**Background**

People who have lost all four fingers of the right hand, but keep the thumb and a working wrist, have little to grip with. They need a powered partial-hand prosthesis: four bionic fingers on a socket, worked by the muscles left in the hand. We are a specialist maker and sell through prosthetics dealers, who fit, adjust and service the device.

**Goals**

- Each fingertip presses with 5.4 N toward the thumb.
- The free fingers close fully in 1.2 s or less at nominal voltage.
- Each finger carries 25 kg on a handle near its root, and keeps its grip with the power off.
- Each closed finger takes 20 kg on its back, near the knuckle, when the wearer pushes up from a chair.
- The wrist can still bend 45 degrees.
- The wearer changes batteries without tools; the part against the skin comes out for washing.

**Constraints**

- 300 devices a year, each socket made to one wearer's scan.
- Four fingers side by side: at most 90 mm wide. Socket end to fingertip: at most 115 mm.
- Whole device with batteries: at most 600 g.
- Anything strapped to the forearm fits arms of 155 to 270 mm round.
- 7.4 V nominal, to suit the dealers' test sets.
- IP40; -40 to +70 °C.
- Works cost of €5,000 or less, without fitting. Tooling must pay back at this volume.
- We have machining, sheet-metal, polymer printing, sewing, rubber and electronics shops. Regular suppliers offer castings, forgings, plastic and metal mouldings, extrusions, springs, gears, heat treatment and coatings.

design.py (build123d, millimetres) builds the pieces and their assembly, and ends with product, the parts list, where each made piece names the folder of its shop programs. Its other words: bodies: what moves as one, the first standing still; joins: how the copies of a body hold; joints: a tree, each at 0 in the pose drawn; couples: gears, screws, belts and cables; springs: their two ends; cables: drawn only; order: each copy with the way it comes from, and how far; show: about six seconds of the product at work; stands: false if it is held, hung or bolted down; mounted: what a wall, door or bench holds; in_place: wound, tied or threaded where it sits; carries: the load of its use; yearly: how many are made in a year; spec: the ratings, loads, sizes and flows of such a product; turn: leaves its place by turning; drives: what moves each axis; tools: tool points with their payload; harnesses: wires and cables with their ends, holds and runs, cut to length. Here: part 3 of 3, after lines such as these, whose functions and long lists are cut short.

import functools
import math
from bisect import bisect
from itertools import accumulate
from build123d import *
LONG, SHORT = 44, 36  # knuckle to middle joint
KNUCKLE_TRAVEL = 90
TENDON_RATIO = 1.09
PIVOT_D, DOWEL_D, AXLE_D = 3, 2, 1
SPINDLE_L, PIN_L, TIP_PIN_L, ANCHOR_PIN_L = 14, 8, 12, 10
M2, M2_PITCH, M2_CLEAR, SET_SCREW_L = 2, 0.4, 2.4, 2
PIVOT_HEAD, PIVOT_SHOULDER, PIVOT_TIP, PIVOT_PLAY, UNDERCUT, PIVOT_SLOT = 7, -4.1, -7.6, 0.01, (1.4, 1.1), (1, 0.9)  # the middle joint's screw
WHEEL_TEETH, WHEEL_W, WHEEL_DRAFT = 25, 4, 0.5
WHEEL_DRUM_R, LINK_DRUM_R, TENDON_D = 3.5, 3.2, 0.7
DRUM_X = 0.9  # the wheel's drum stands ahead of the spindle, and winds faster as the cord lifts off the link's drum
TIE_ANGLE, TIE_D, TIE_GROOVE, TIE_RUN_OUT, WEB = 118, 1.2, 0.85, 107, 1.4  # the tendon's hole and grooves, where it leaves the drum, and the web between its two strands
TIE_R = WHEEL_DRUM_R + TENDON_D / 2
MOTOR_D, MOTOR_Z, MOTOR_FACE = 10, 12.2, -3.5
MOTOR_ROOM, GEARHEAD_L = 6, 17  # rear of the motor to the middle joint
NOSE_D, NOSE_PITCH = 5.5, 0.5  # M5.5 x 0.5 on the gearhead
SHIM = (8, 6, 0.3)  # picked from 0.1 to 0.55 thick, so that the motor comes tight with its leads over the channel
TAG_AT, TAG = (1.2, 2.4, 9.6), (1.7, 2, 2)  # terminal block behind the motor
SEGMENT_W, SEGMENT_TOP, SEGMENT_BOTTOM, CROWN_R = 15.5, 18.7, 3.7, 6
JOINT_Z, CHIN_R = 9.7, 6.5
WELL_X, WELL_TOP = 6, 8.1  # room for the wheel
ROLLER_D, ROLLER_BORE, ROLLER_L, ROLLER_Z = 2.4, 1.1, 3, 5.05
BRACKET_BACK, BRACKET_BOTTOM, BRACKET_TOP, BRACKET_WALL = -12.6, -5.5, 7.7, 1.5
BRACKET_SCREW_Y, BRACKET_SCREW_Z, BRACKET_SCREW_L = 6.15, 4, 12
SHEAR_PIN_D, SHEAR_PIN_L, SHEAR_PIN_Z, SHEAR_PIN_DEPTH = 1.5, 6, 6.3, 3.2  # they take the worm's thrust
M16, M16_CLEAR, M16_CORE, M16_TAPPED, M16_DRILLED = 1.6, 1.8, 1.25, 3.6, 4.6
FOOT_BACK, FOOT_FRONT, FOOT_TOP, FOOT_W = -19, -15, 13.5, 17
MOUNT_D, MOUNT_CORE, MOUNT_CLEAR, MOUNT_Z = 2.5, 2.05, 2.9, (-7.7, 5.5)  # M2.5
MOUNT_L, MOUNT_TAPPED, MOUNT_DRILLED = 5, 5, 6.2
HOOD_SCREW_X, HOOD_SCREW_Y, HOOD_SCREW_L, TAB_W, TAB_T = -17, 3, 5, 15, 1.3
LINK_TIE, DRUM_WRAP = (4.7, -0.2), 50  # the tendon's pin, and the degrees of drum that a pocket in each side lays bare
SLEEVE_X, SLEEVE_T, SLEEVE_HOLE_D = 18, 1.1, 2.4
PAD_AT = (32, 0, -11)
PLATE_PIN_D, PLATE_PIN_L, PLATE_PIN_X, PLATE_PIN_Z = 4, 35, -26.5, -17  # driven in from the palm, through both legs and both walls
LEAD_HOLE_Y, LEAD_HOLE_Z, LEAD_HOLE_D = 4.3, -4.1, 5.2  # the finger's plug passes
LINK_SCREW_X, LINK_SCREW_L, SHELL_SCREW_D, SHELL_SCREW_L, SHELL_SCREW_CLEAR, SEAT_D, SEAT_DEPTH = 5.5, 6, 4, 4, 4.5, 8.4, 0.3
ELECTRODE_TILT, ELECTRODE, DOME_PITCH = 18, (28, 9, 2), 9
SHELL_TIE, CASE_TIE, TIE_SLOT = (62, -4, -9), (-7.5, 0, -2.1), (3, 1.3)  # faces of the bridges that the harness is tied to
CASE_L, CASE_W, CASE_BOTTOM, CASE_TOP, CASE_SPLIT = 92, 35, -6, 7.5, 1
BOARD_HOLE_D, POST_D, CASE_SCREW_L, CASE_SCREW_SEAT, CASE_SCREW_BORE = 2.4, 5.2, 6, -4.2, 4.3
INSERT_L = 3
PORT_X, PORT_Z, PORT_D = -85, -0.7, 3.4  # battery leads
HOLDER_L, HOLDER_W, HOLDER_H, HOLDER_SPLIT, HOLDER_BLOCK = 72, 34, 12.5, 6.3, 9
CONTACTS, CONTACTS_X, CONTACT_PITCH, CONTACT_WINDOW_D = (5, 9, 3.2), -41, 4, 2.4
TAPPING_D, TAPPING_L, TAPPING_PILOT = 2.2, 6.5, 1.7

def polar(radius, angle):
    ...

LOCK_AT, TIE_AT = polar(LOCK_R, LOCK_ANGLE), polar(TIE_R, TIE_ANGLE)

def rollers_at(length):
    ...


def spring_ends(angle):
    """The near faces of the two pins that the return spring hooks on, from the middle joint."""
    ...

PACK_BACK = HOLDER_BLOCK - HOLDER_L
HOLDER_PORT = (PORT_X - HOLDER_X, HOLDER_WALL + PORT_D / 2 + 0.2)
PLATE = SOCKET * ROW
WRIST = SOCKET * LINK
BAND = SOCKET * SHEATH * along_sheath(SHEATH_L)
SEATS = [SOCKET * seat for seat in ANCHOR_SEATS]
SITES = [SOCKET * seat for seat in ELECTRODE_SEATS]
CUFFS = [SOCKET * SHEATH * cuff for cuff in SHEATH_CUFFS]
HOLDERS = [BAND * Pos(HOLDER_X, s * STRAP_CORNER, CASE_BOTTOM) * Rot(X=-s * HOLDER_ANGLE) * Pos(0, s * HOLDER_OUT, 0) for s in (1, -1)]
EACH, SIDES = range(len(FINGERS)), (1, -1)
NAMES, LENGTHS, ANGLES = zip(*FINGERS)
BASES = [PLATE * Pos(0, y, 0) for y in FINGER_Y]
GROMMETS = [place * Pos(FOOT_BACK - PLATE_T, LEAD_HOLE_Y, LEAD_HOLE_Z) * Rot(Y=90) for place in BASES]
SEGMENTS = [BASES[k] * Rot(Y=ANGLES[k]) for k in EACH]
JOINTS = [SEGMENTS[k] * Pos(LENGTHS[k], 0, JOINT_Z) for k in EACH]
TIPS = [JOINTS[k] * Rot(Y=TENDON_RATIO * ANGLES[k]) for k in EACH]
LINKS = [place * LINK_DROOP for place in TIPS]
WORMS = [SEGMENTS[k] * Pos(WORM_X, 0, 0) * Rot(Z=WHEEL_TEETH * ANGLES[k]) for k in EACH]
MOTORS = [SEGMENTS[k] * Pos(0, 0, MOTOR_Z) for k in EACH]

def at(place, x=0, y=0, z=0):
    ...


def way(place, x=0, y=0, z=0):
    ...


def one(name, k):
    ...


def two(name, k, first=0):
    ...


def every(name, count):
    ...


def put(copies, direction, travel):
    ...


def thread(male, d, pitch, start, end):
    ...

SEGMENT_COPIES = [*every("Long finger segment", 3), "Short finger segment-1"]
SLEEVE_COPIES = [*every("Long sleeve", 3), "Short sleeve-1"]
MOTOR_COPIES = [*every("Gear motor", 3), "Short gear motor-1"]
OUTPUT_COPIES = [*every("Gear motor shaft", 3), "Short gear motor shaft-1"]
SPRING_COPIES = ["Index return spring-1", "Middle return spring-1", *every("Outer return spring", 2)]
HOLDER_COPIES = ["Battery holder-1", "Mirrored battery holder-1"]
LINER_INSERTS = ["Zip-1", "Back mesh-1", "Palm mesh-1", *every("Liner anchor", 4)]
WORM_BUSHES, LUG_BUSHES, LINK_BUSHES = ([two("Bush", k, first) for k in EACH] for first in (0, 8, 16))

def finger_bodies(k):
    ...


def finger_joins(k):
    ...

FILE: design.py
def finger_joints(k):
    name, travel = NAMES[k], [-ANGLES[k], KNUCKLE_TRAVEL - ANGLES[k]]
    return [
        {"name": f"{name} knuckle", "type": "hinge", "on": "socket", "moves": f"{name} finger", "at": at(BASES[k]), "axis": way(PLATE, y=1), "range": travel},
        {"name": f"{name} middle joint", "type": "hinge", "on": f"{name} finger", "moves": f"{name} tip", "at": at(JOINTS[k]), "axis": way(PLATE, y=1), "range": [round(TENDON_RATIO * a, 2) for a in travel]},
        {"name": f"{name} worm", "type": "hinge", "on": f"{name} finger", "moves": f"{name} worm", "at": at(WORMS[k]), "axis": way(WORMS[k], z=1)},
        {"name": f"{name} output", "type": "hinge", "on": f"{name} finger", "moves": f"{name} output", "at": at(MOTORS[k], MOTOR_FACE), "axis": way(MOTORS[k], x=1)},
    ]


def finger_couples(k):
    name = NAMES[k]
    return [
        {"follows": f"{name} worm", "drive": f"{name} knuckle", "ratio": WHEEL_TEETH, "between": [one("Worm", k), one("Worm wheel", k)]},
        {"follows": f"{name} output", "drive": f"{name} worm", "ratio": 1, "between": [one("Bevel gear", k), one("Bevel gear", k + 4)]},
        {"follows": f"{name} middle joint", "drive": f"{name} knuckle", "ratio": TENDON_RATIO, "cable": True},  # the cord only closes it, and the spring opens it
    ]

def tendon(k, s):
    """One of the two strands of a pre-stretched Vectran braid of 650 N, spliced to length on a gauge with an eye at each end, so that there is no knot and nothing to set.
    Its middle lies in the wheel's hole; each strand runs over the wheel's drum and the two rollers, and under the tip link's drum to the tendon pin."""
    over, y = ROLLER_Z + (ROLLER_D + TENDON_D) / 2, s * (WEB + TENDON_D) / 2
    link_r, finger, tip = LINK_DRUM_R + TENDON_D / 2, f"{NAMES[k]} finger", f"{NAMES[k]} tip"
    wound = [(DRUM_X + x, z) for x, z in (polar(TIE_R, a) for a in range(90, TIE_RUN_OUT - ANGLES[k], -20))]
    through = [*(["socket", at(BASES[k], x, y, z)] for x, z in (TIE_AT, polar(TIE_R, TIE_RUN_OUT), *wound)),
               *([finger, at(SEGMENTS[k], x, y, over), way(SEGMENTS[k], x=1)] for x, _ in rollers_at(LENGTHS[k])),
               [finger, at(JOINTS[k] * Rot(Y=20), y=y, z=-link_r)], [tip, at(LINKS[k], LINK_TIE[0] - 0.5, y, LINK_TIE[1] - 1)]]
    return {"d": TENDON_D, "finish": "black braided cord", "through": through}


def finger_steps(k):
    name, s, t, b = NAMES[k], SEGMENTS[k], TIPS[k], BASES[k]
    ahead, behind, thumbward = way(s, x=1), way(s, x=-1), way(s, y=1)
    drive = [
        {"put": [one("Gear bracket", k)]},
        *({"put": [bush], "path": [way(s, z=-2.5 * n), way(s, x=-12)]} for bush, n in zip(WORM_BUSHES[k], SIDES)),
        put(one("Worm", k), behind, 12),
        put(one("Worm shaft", k), way(s, z=-1), 20),  # pressed before any gear is there, until the ram's collar lands on the bracket
        put(one("Bevel gear", k + 4), way(s, z=1), 12),
        put(one("Bevel gear", k), way(s, z=1), 12),
        put(one("Motor shim", k), ahead, 5),
        put([MOTOR_COPIES[k], OUTPUT_COPIES[k]], ahead, 10),  # a feeler against the wall sets its gear on the flat
    ]
    tip = [
        {"put": [one("Tip link", k)]},
        *(put(bush, way(t, y=n), 6) for bush, n in zip(LINK_BUSHES[k], SIDES)),
        put(one("Tendon pin", k), thumbward, 10),
        put(one("Fingertip", k), way(LINKS[k], x=1), 20),
        put(two("Tip pin", k), thumbward, 15),
        put(SPRING_COPIES[k], way(t, z=1), 10),
        put(one("Hook pin", k), thumbward, 15),
    ]
    base = [{"put": [one("Knuckle base", k)]}, put(one("Worm wheel", k), way(b, z=1), 25), put(one("Wheel pin", k), thumbward, 15), put(one("Set screw", k), way(b, x=1), 8)]
    finger = [
        {"put": [SEGMENT_COPIES[k]]},
        *({"put": [bush], "path": [way(s, y=-2.5 * n), way(s, z=-10)]} for bush, n in zip(LUG_BUSHES[k], SIDES)),
        put(two("Guide roller", k), way(s, z=-1), 12),
        put([*two("Roller pin", k), one("Anchor pin", k)], thumbward, 15),
        put(two("Bracket pin", k), behind, 8),
        put(f"@{name} drive", behind, 50),
        put(two("Bracket screw", k), behind, 15),
        put(one("Gear cap", k), way(s * Rot(Y=-45), z=1), 15),
        put(SLEEVE_COPIES[k], ahead, 40),
        put(f"@{name} tip", way(t, x=1), 20),  # the tendon is threaded through wheel and segment first, and its eyes are slipped on outside the fork
        put(one("Pivot screw", k), thumbward, 18),
        put(one("Tip cover", k), way(t * Rot(Y=14), x=1), 40),  # after the spring is hooked on its anchor, through the fingertip's open slot
        {"put": [f"@{name} base"], "path": [way(s, x=1.1), way(s * Rot(Y=-26), z=-15), way(s, z=-25)]},
        put(one("Spindle", k), thumbward, 18),  # pushed in by hand; the set screw is tightened with the finger straight
    ]
    return [{"group": f"{name} {part}", "steps": steps} for part, steps in (("drive", drive), ("tip", tip), ("base", base), ("finger", finger))]


def pose(*angles):
    return {f"{NAMES[k]} knuckle": angles[k] - ANGLES[k] for k in EACH}


def made(name, material, finish, **more):
    return name, {"folder": name.lower().replace(" ", "_"), "material": material, "finish": finish, **more}


def bought(name, sold_as, **more):
    return name, {"bought": sold_as, **more}


ALLOY, ANODISED, GLOSS, RUBBER, GREY = "aluminium 7075-T6", "#1c1b19 anodised", "#161513 gloss plastic", "#24221e rubber", "#bdbdb9 paint"
MOTOR_NAME = "planetary gear motor 10 mm, brushed DC 4.5 V {} W, 64:1, 354 rpm at 7.4 V, {} N m, with leads and suppression capacitor"
LONG_MOTOR, SHORT_MOTOR = MOTOR_NAME.format(1.5, 0.14), MOTOR_NAME.format(1.2, 0.11)
KNUCKLE_TORQUE = {LONG: {"rated": 0.6, "peak": 0.98}, SHORT: {"rated": 0.47, "peak": 0.77}}  # the peak is the gear motor's torque through 25:1, at 28% for bevels and worm
NOSE_THREAD = [thread(True, NOSE_D, NOSE_PITCH, (MOTOR_FACE + SHIM[2], 0, 0), (MOTOR_FACE - BRACKET_WALL, 0, 0))]

# Supply and signals:
#   7.4 V, 2.3 A rated and 3.7 A while four fingers stall: two cells in series, by the battery leads to J2 and J3, through the 3.5 A fuse, the polarity switch and the load switch.
#   3.3 V, 20 mA: from the regulator behind the load switch to the radio module, the overload cut-out and, by the wrist harness, both electrodes.
#   Motors: a slow 1 A fuse feeds each finger's MOSFET bridge, and guards the wrist harness and the finger's lead. A bridge is fully on
#     while its finger runs free; under load it is pulsed, in turn with the others, down to the motor's 4.5 V, which is 0.92 A through 4.9 ohm at stall, and a fifth less in the short motor.
#     If a stall is missed, the overload cut-out (0.5 A, averaged over 2.2 s) opens the load switch within 3.5 s; a stroke at the rated current is over before that.
#   Electrodes: two filtered analogue inputs. Button: held for 0.7 s, it opens the load switch without the module's help; the cells then give 15 uA, and the worms hold the grip.
MOTOR_AMPS = 0.57  # at the rated torque
MOTOR_PINS, ELECTRODE_PINS = [(13, 14), (11, 12), (4, 3), (2, 1)], [(8, 9, 10), (7, 6, 5)]
BATTERY_PINS = [(1, 2), (1, 3)]  # plus and minus; the upper cell's plug is three-way with an empty middle, so that the leads can't be swapped
FINGER_PLUGS = [WRIST * Pos(x, -24, z) * Rot(Z=-90) for x, z in ((59.5, -7.5), (58, -12), (54.5, -6), (53, -10.5))]
SITE_PLUGS = [WRIST * Pos(69, 9, z) * Rot(Z=90) for z in (-29, -35)]
SERVICE_LOOP = [(-14, 0, 0), (3, 0, -4), (12, 0, -5.2), (30, 0, -5), (43, 3, -5), (51, 14, -5.5), (55, 26, -8), (63, 30, -12), (69, 21, -15), (65, 8, -12)]  # 45 mm of it can slide out as the wrist bends
BED_X, UNDER_MOTOR, LEAD_Y, LOOP_R, TRUNK_R = 14, (2.2, 6.7), 3.3, 5, 2.1
LOOP_L, TAIL_L, BRANCH_L, TRUNK_L, SITE_BRANCH_L, SITE_L, BATTERY_L = 43, (92, 67, 52, 34), (19, 19, 22, 22), (9.4, 165), (45, 50), (43, 75), (26, 22)  # free lengths


def spot(place, xyz, key, direction):
    return {"at": at(place, *xyz), key: way(place, *direction)}


def motor_pair(k, start, pins, end):
    return [[f"M{k + 1}{pole}", f"{start}.{pins[n]}", f"{end}.{n + 1}", f"AWG30 flex {colour}", MOTOR_AMPS] for n, (pole, colour) in enumerate((("A", "red"), ("B", "black")))]


def finger_lead(k):
    """From the motor's back, bedded in silicone along its underside, in a loop round the knuckle, and through the plate to a plug."""
    segment, base, tag = SEGMENTS[k], BASES[k], LENGTHS[k] - MOTOR_ROOM + TAG_AT[0]
    loop = [at(base, x, LEAD_Y, z) for x, z in (polar(LOOP_R, a) for a in range(100 - ANGLES[k], 200, 30))]
    return {
        "name": f"{NAMES[k]} lead", "after": MOTOR_COPIES[k],
        "ends": {"motor": {"on": MOTOR_COPIES[k], "by": "lead", **spot(segment, (tag, *TAG_AT[1:]), "out", (0, 0, -1))},
                 "plug": {"by": "PicoBlade 2", **spot(FINGER_PLUGS[k], (0, 0, 0), "out", (1, 0, 0)), "row": way(WRIST, x=1), "mates": f"wrist.{NAMES[k]}",
                          "after": "@knuckle row", "fitted_in_place": True, "keyed": "a coloured sleeve for each finger"}},
        "holds": {"finger": {"by": "glue", "on": MOTOR_COPIES[k], **spot(segment, (BED_X, *UNDER_MOTOR), "along", (-1, 0, 0))},
                  "plate": {"by": one("Lead grommet", k), **spot(GROMMETS[k], (0, 0, 0.25), "along", (0, 0, -1)), "after": f"@{NAMES[k]} finger"}},
        "runs": [["motor", round(tag - BED_X + 3), at(segment, tag - 4, *UNDER_MOTOR), "finger", LOOP_L, at(segment, WELL_X, *UNDER_MOTOR), *loop, at(base, FOOT_FRONT + 3, LEAD_Y, LEAD_HOLE_Z - 1), "plate",
                  TAIL_L[k], at(base, FOOT_BACK - 5, LEAD_HOLE_Y, LEAD_HOLE_Z), "plug"]],
        "wires": motor_pair(k, "motor", (1, 2), "plug"),
    }


def electrode_cable(k, start, pins, end):
    cores = zip(("+3V3", f"EMG{k + 1}", "GND"), pins, ("red", "white", "black"))
    return {"kind": "3x0.05 screened cable", "d": 1.5, "from": start, "to": end, "cores": [[net, str(pin), str(n + 1), colour, 0.001] for n, (net, pin, colour) in enumerate(cores)]}


def electrode_lead(k):
    """It has a plug, so that the liner comes out for washing."""
    return {
        "name": f"electrode lead {k + 1}", "after": one("Electrode", k),
        "ends": {"electrode": {"on": one("Electrode", k), "by": "lead", **spot(SITES[k], (ELECTRODE[0] / 2, 0, 1.3), "out", (1, 0, 0))},
                 "plug": {"by": "PicoBlade 3", **spot(SITE_PLUGS[k], (0, 0, 0), "out", (1, 0, 0)), "row": way(WRIST, z=1), "mates": f"wrist.site {k + 1}",
                          "after": "@liner", "keyed": "a coloured sleeve for each electrode"}},
        "runs": [["electrode", SITE_L[k], at(WRIST, 61, 21 - 8 * k, -17), at(WRIST, 66, 25, -23 - 4 * k), "plug"]],
        "cables": [electrode_cable(k, "electrode", (1, 2, 3), "plug")],
    }


def wrist_harness():
    """Fourteen wires from the board to six plugs. Between its two ties it slides through sheath and link end, out of a loop under the back of the shell."""
    sites = [f"site {k + 1}" for k in (0, 1)]
    return {
        "name": "wrist", "after": "@wrist link",
        "ends": {"board": {"board": "Control board-1", "ref": "J1", "fitted_in_place": True, "after": "@board"},
                 **{NAMES[k]: {"by": "PicoBlade 2", **spot(FINGER_PLUGS[k], (0, 0, 0), "out", (-1, 0, 0)), "row": way(WRIST, x=1), "mates": f"{NAMES[k]} lead.plug",
                               "keyed": "a coloured sleeve for each finger"} for k in EACH},
                 **{name: {"by": "PicoBlade 3", **spot(SITE_PLUGS[k], (0, 0, 0), "out", (-1, 0, 0)), "row": way(WRIST, z=1), "mates": f"electrode lead {k + 1}.plug",
                           "keyed": "a coloured sleeve for each electrode"} for k, name in enumerate(sites)}},
        "holds": {"housing": {"tie": "Controller housing-1", **spot(BAND * Pos(CASE_TIE), (0, 0, TRUNK_R), "along", (1, 0, 0))},
                  "fan": {"tie": "Shell-1", **spot(WRIST * Pos(SHELL_TIE), (0, 0, -TRUNK_R), "along", (0, -1, 0))}},
        "runs": [["board", TRUNK_L[0], "housing"], {"via": ["housing", TRUNK_L[1], *(at(WRIST, *point) for point in SERVICE_LOOP), "fan"], "cover": "braid"},
                 *(["fan", long, name] for long, name in zip(BRANCH_L, NAMES)),
                 *(["fan", SITE_BRANCH_L[k], at(WRIST, 65, -15, -21 - 2 * k), name] for k, name in enumerate(sites))],
        "wires": [wire for k in EACH for wire in motor_pair(k, "board", MOTOR_PINS[k], NAMES[k])],
        "cables": [electrode_cable(k, "board", ELECTRODE_PINS[k], name) for k, name in enumerate(sites)],
    }


def battery_lead(k):
    holder, s, nets, pins = HOLDERS[k], SIDES[k], (("MID", "GND"), ("VBAT", "MID"))[k], BATTERY_PINS[k]
    return {
        "name": f"battery lead {k + 1}", "after": f"@holder {k + 1}",
        "ends": {"board": {"board": "Control board-1", "ref": f"J{k + 2}", "fitted_in_place": True},
                 "cell": {"on": one("Battery contacts", k), "by": "solder", **spot(holder, (CONTACTS_X - CONTACTS[0] / 2, 0, HOLDER_PORT[1]), "out", (-1, 0, 0)),
                          "row": way(holder, y=1), "pitch": CONTACT_PITCH}},
        "holds": {"port": {"by": "glue", "on": HOLDER_COPIES[k], **spot(holder, (HOLDER_PORT[0], s * (1 - HOLDER_W / 2), HOLDER_PORT[1]), "along", (0, s, 0))}},
        "runs": [["board", BATTERY_L[0], at(BAND, PORT_X, s * CASE_W / 2, PORT_Z), "port", BATTERY_L[1], "cell"]],
        "wires": [[nets[n], f"board.{pins[n]}", f"cell.{n + 1}", f"AWG24 silicone {colour}", 4 * MOTOR_AMPS] for n, colour in enumerate(("grey", "black"))],
    }


product = {
    "name": "Four-finger myoelectric partial-hand prosthesis",
    "yearly": 300,
    "pieces": dict([
        made("Shell", "PA12", "#1a1915 gloss paint"),
        made("Knuckle plate", "stainless steel 420", "blackened steel"),
        made("Lead grommet", "silicone", RUBBER),
        made("Liner", "silicone", "#b9b5ac rubber"),
        *(made(name, "fabric", "white fabric") for name in ("Back mesh", "Palm mesh")),
        made("Liner anchor", "stainless steel 316", "stainless steel"),
        made("Electrode dome", "stainless steel 316", "stainless steel"),
        made("Knuckle base", ALLOY, ANODISED),
        made("Worm wheel", "alloy steel 42CrMo4", "blackened steel"),  # hardened and phosphated; it runs in MoS2 grease on the polished worm
        made("Knuckle hood", "ASA", GLOSS),
        made("Hood clamp", "stainless steel 304", "blackened steel"),
        *(made(name, ALLOY, ANODISED, threads=[thread(False, M2, M2_PITCH, (length, PIVOT_SHOULDER, JOINT_Z), (length, -SEGMENT_W / 2, JOINT_Z))])
          for name, length in (("Long finger segment", LONG), ("Short finger segment", SHORT))),
        made("Long sleeve", "silicone", RUBBER),
        made("Short sleeve", "silicone", RUBBER),
        made("Gear bracket", ALLOY, ANODISED),
        made("Gear cap", "ASA", "#1c1b19 plastic"),
        made("Bevel gear", "stainless steel 420", "stainless steel"),
        made("Worm", "stainless steel 420", "stainless steel"),
        made("Worm shaft", "stainless steel 420", "stainless steel"),
        made("Bush", "phosphor bronze", "bronze"),
        made("Guide roller", "phosphor bronze", "bronze"),
        made("Tip link", ALLOY, ANODISED),
        made("Pivot screw", "stainless steel 303", "stainless steel", threads=[thread(True, M2, M2_PITCH, (0, 0, PIVOT_SHOULDER), (0, 0, PIVOT_TIP))]),
        made("Fingertip", "PA12", "black plastic"),
        made("Tip cover", "silicone", RUBBER),
        made("Index return spring", "stainless spring steel 301", "stainless steel"),
        made("Middle return spring", "stainless spring steel 301", "stainless steel"),
        made("Outer return spring", "stainless spring steel 301", "stainless steel"),
        made("Link end", "PA12", "#2b2a2b plastic"),
        made("Wrist sheath", "silicone", "#38352f rubber"),
        made("Sheath clamp", "stainless steel 304", "stainless steel"),
        made("Controller housing", "PA12", "#2e2d2b paint"),
        made("Controller lid", "PA12", "#3d3d3d paint"),
        made("Control board", "FR4", "green"),
        made("Power button", "silicone", "#9a9a98 rubber"),
        *(made(name, "PA12", "#77787a paint") for name in ("Battery holder", "Mirrored battery holder")),
        made("Battery case", "PA12", GREY),
        made("Battery floor", "PA12", GREY),
        made("Holder cover", "PA12", "#77787a paint"),
        made("Strap", "fabric", "black fabric"),
        bought("Gear motor", LONG_MOTOR, material="steel", finish="steel", grams=17.7, threads=NOSE_THREAD),
        bought("Gear motor shaft", LONG_MOTOR, material="steel", finish="steel", grams=0.3),
        bought("Short gear motor", SHORT_MOTOR, material="steel", finish="steel", grams=14.7, threads=NOSE_THREAD),
        bought("Short gear motor shaft", SHORT_MOTOR, material="steel", finish="steel", grams=0.3),
        bought("Motor shim", "shim ring {1} x {0} x {2}, stainless".format(*SHIM), material="stainless steel", finish="stainless steel", grams=0.05),
        bought("Tip pin", f"slotted spring pin to ISO 8752, {DOWEL_D} x {TIP_PIN_L}, stainless", material="stainless steel", finish="stainless steel", grams=0.18),
        *(bought(name, f"hardened dowel pin to ISO 8734, {d} m6 x {long}", material="stainless steel 420", finish="stainless steel", grams=grams)
          for name, d, long, grams in (("Spindle", PIVOT_D, SPINDLE_L, 0.77), ("Wheel pin", DOWEL_D, PIN_L, 0.2), ("Anchor pin", SHEAR_PIN_D, ANCHOR_PIN_L, 0.14),
                                       ("Bracket pin", SHEAR_PIN_D, SHEAR_PIN_L, 0.08), ("Tendon pin", SHEAR_PIN_D, SHEAR_PIN_L, 0.08))),
        *(bought(name, f"ISO2338 {AXLE_D}x{PIN_L}", finish="stainless steel") for name in ("Roller pin", "Hook pin")),
        # Screws in metal that have no nylon patch are set with medium threadlocker, and gears and bushes are greased
        bought("Base screw", f"ISO4762 M{MOUNT_D}x{MOUNT_L}", finish="stainless steel"),
        bought("Set screw", f"ISO4026 M{M2}x{SET_SCREW_L}", finish="stainless steel"),
        bought("Bracket screw", f"ISO4762 M{M16}x{BRACKET_SCREW_L} 12.9", finish="blackened steel"),
        bought("Hood screw", f"spectacle screw M{M16} x {HOOD_SCREW_L}, head 2.5, slotted, stainless, with a nylon patch", material="stainless steel", finish="stainless steel", grams=0.1,
               threads=[thread(True, M16, 0.35, (0, 0, 0), (0, 0, -HOOD_SCREW_L))]),
        bought("Shell screw", f"ISO7380 M{SHELL_SCREW_D}x{SHELL_SCREW_L}", finish="stainless steel"),  # nylon-patched and tightened to 0.6 N m, so that the liner comes out for washing
        bought("Link screw", f"ISO7380 M{SHELL_SCREW_D}x{LINK_SCREW_L}", finish="stainless steel"),
        bought("Housing screw", f"ISO4762 M2x{CASE_SCREW_L}", finish="stainless steel"),
        bought("Clamp screw", f"ISO4762 M2x{CASE_SCREW_L}", finish="stainless steel"),
        bought("Cover screw", f"TAPPING {TAPPING_D}x{TAPPING_L}", finish="stainless steel"),
        bought("Plate pin", f"slotted spring pin to ISO 8752, {PLATE_PIN_D} x {PLATE_PIN_L}, stainless", material="stainless steel", finish="stainless steel", grams=2.1),
        bought("Lid insert", f"INSERT M2x{INSERT_L}"),
        bought("Link insert", "INSERT M4x4"),
        bought("Lock washer", "DIN137 M2", finish="stainless steel"),
        bought("Dome nut", "ISO4032 M2", finish="stainless steel"),
        bought("Electrode", "remote EMG electrode amplifier 3.3 V 1 mA, three eyelets, with leads", material="plastic", finish="black plastic", grams=1.5),
        bought("Zip", "closed-end coil zip No. 3, 60 mm, with slider", material="fabric", finish="#c4c2bd plastic", grams=1.5),
        bought("Power switch", "tact switch KMR2, 4.2 x 2.8 x 1.9, 32 V 50 mA", material="plastic", finish="steel", grams=0.05),
        bought("Port grommet", "rubber grommet for a 4 mm hole, 4 x 2.5, 1 mm panel", material="rubber", finish="black rubber", grams=0.1),
        bought("Light pipe", "light pipe 2 x 6", material="PC", finish="clear", grams=0.02),
        bought("Battery cell", "prismatic lithium cell 3.7 V 0.8 Ah, 5 A, with protection board, thermistor and contact pads", material="aluminium", finish="aluminium", grams=19),
        bought("Battery contacts", "spring-pin battery connector, 2-way, 4 mm pitch, 5 A", material="plastic", finish="black plastic", grams=0.5),
        bought("Buckle", "sew-on strap loop for 38 mm webbing", material="acetal", finish="black plastic", grams=2),
        bought("Hook and loop", "self-mating hook-and-loop tape 32 x 180 mm", material="fabric", finish="black fabric", grams=2),
        bought("Strap keeper", "elastic keeper loop 20 mm, for a 38 mm strap", material="fabric", finish="black fabric", grams=1.2),
    ]),
    "bodies": {"socket": ["Shell-1"], **{name: copies for k in EACH for name, copies in finger_bodies(k).items()}},  # the wrist is the wearer's joint, and the band stands with the socket
    "joins": [
        *(join for k in EACH for join in finger_joins(k)),
        ["Knuckle plate-1", "Shell-1", "glue"],
        *([pin, wall, "press"] for pin in every("Plate pin", 3) for wall in ("Knuckle plate-1", "Shell-1")),
        *(["Liner-1", insert, "overmould"] for insert in LINER_INSERTS),
        ["Link insert-1", "Link end-1", "press"],  # all inserts are knurled and set hot
        *([insert, "Controller lid-1", "press"] for insert in every("Lid insert", 4)),
        ["Light pipe-1", "Controller lid-1", "glue"],
        *([one("Battery cell", k), one("Battery case", k), "glue"] for k in (0, 1)),
        *([one("Battery floor", k), one("Battery case", k), "glue"] for k in (0, 1)),
        *([one("Battery contacts", k), HOLDER_COPIES[k], "glue"] for k in (0, 1)),
        *([one("Battery case", k), HOLDER_COPIES[k], "snap"] for k in (0, 1)),
        ["Power switch-1", "Control board-1", "solder"],
        *([HOLDER_COPIES[k], "Strap-1", "sew"] for k in (0, 1)),  # the strap runs through the bridge, and a tack on each side stops it sliding
        ["Buckle-1", "Strap-1", "sew"],
        ["Hook and loop-1", "Strap-1", "sew"],
        ["Strap keeper-1", "Strap-1", "press"],  # it is elastic, and is stretched round both plies
    ],
    "joints": [joint for k in EACH for joint in finger_joints(k)],
    "couples": [couple for k in EACH for couple in finger_couples(k)],
    "drives": [{"joint": f"{NAMES[k]} knuckle", "by": [MOTOR_COPIES[k], OUTPUT_COPIES[k]], **KNUCKLE_TORQUE[LENGTHS[k]], "speed": 85} for k in EACH],
    "tools": [{"on": one("Tip cover", k), "at": at(TIPS[k], *PAD_AT), "payload_kg": 0.55} for k in EACH],  # 5.4 N at the fingertip
    "springs": [{"copy": SPRING_COPIES[k], "from": [f"{NAMES[k]} finger", at(JOINTS[k], *spring_ends(ANGLES[k])[0])],
                 "to": [f"{NAMES[k]} tip", at(JOINTS[k], *spring_ends(ANGLES[k])[1])]} for k in EACH],
    "cables": [tendon(k, s) for k in EACH for s in SIDES],
    "harnesses": [*(finger_lead(k) for k in EACH), wrist_harness(), *(lead(k) for lead in (electrode_lead, battery_lead) for k in (0, 1))],
    "order": [
        *(group for k in EACH for group in finger_steps(k)),
        {"group": "knuckle row", "steps": [
            {"put": ["Knuckle plate-1"]},
            put(every("Lead grommet", 4), way(PLATE, x=-1), 15),
            *(step for k in EACH for step in (put(f"@{NAMES[k]} finger", way(PLATE, x=1), 110), put(two("Base screw", k), way(PLATE, x=-1), 20))),
            put(every("Knuckle hood", 4), way(PLATE, z=1), 35),
            put(every("Hood clamp", 4), way(PLATE, z=1), 12),
            put(every("Hood screw", 8), way(PLATE, z=1), 12),
        ]},
        {"group": "liner", "steps": [
            {"put": ["Back mesh-1", "Palm mesh-1", "Zip-1"]},
            *(put(one("Liner anchor", k), way(seat, z=-1), 8) for k, seat in enumerate(SEATS)),
            {"put": ["Liner-1"], "in_place": "poured"},  # these lie in the mould, and the silicone is cured round them
            *(step for k, site in enumerate(SITES) for step in (
                put(every("Electrode dome", 6)[3 * k:3 * k + 3], way(site, z=-1), 12),
                put(one("Electrode", k), way(site, z=1), 10),
                put(every("Lock washer", 6)[3 * k:3 * k + 3], way(site, z=1), 10),
                put(every("Dome nut", 6)[3 * k:3 * k + 3], way(site, z=1), 10))),
        ]},
        {"group": "link end", "steps": [{"put": ["Link end-1"]}, put("Link insert-1", way(WRIST, z=1), 8)]},
        {"group": "wrist link", "steps": [
            {"put": ["Wrist sheath-1"]},
            *(step for k, (cuff, end) in enumerate(zip(CUFFS, ("@link end", "Controller housing-1"))) for step in (
                put(one("Sheath clamp", k), way(cuff, z=-1), 8),  # the cuff is stretched over it
                put(end, way(cuff, z=-1), 10),
                put(two("Clamp screw", k), way(cuff, z=-1), 25))),
        ]},
        {"group": "board", "steps": [{"put": ["Control board-1"]}, put("Power switch-1", way(BAND, z=1), 8)]},
        {"group": "lid", "steps": [
            {"put": ["Controller lid-1"]},
            put([*every("Lid insert", 4), "Power button-1"], way(BAND, z=-1), 12),
            put("Light pipe-1", way(BAND, z=1), 10),
        ]},
        *({"group": f"holder {k + 1}", "steps": [
            {"put": [HOLDER_COPIES[k]]},
            put(one("Battery contacts", k), way(place, z=1), 15),
            put(one("Holder cover", k), way(place, z=-1), 10),
            put(two("Cover screw", k), way(place, z=-1), 12),
        ]} for k, place in enumerate(HOLDERS)),
        *({"group": f"battery {k + 1}", "steps": [{"put": [one("Battery case", k)]}, *(put(one(name, k), way(place, z=-1), 10) for name in ("Battery cell", "Battery floor"))]}
          for k, place in enumerate(HOLDERS)),
        {"put": ["Shell-1"]},
        put("@knuckle row", way(PLATE, x=1), 20),
        put(every("Plate pin", 3), way(PLATE, z=-1), 40),
        put("@wrist link", way(WRIST, x=-1), 30),
        put("Link screw-1", way(WRIST, z=1), 10),
        {"put": ["@liner"], "path": [[0, 4, 0], [-12, 4, 14], [-90, 10, 30]]},  # the silicone folds as it goes in
        *(put(one("Shell screw", k), way(seat, z=1), 10) for k, seat in enumerate(SEATS)),
        put("@board", way(BAND, z=1), 15),
        put(every("Port grommet", 2), way(BAND, z=1), 10),
        *(put(f"@holder {k + 1}", way(place, z=1), 20) for k, place in enumerate(HOLDERS)),
        put("@lid", way(BAND, z=1), 15),
        put(every("Housing screw", 4), way(BAND, z=-1), 12),
        put("Buckle-1", way(BAND, z=-1), 20),
        {"put": ["Strap-1"], "in_place": "threaded"},
        put("Hook and loop-1", way(BAND, x=-1), 45),
        {"put": ["Strap keeper-1"], "in_place": "threaded"},
        *({"put": [f"@battery {k + 1}"], "turn": {"at": at(place, PACK_BACK, 0, HOLDER_SPLIT), "axis": way(place, y=-1), "angle": 10},
           "path": [way(place * Rot(Y=-10), x=3), way(place, z=20)]} for k, place in enumerate(HOLDERS)),
    ],
    "show": [
        {"move": pose(0, 0, 0, 0), "seconds": 1.2},  # open hand
        {"move": pose(88, 88, 88, 88), "seconds": 1.3},  # power grip
        {"move": pose(0, 88, 88, 88), "seconds": 1.2},  # index point
        {"move": pose(50, 10, 5, 0), "seconds": 1.2},  # pinch
        {"move": pose(*ANGLES), "seconds": 1.2},  # tripod grip
    ],
    "carries": [{"on": [SEGMENT_COPIES[k]], "newtons": 245, "way": way(SEGMENTS[k], z=1)} for k in EACH],  # 25 kg on each finger; the rating is for a handle at its base
    "spec": {"grams": 500, "volts": 7.4, "ip": 40, "celsius": [-40, 70],
             "loads": [{"on": SEGMENT_COPIES[k], "newtons": 196, "at": at(SEGMENTS[k], SLEEVE_X, 0, SEGMENT_TOP), "way": way(SEGMENTS[k], z=-1)} for k in (2, 3)]},  # 20 kg leaning on each closed finger
    "stands": False,
    "mounted": ["Liner-1", "Strap-1"],  # the wearer's hand and forearm hold these
}
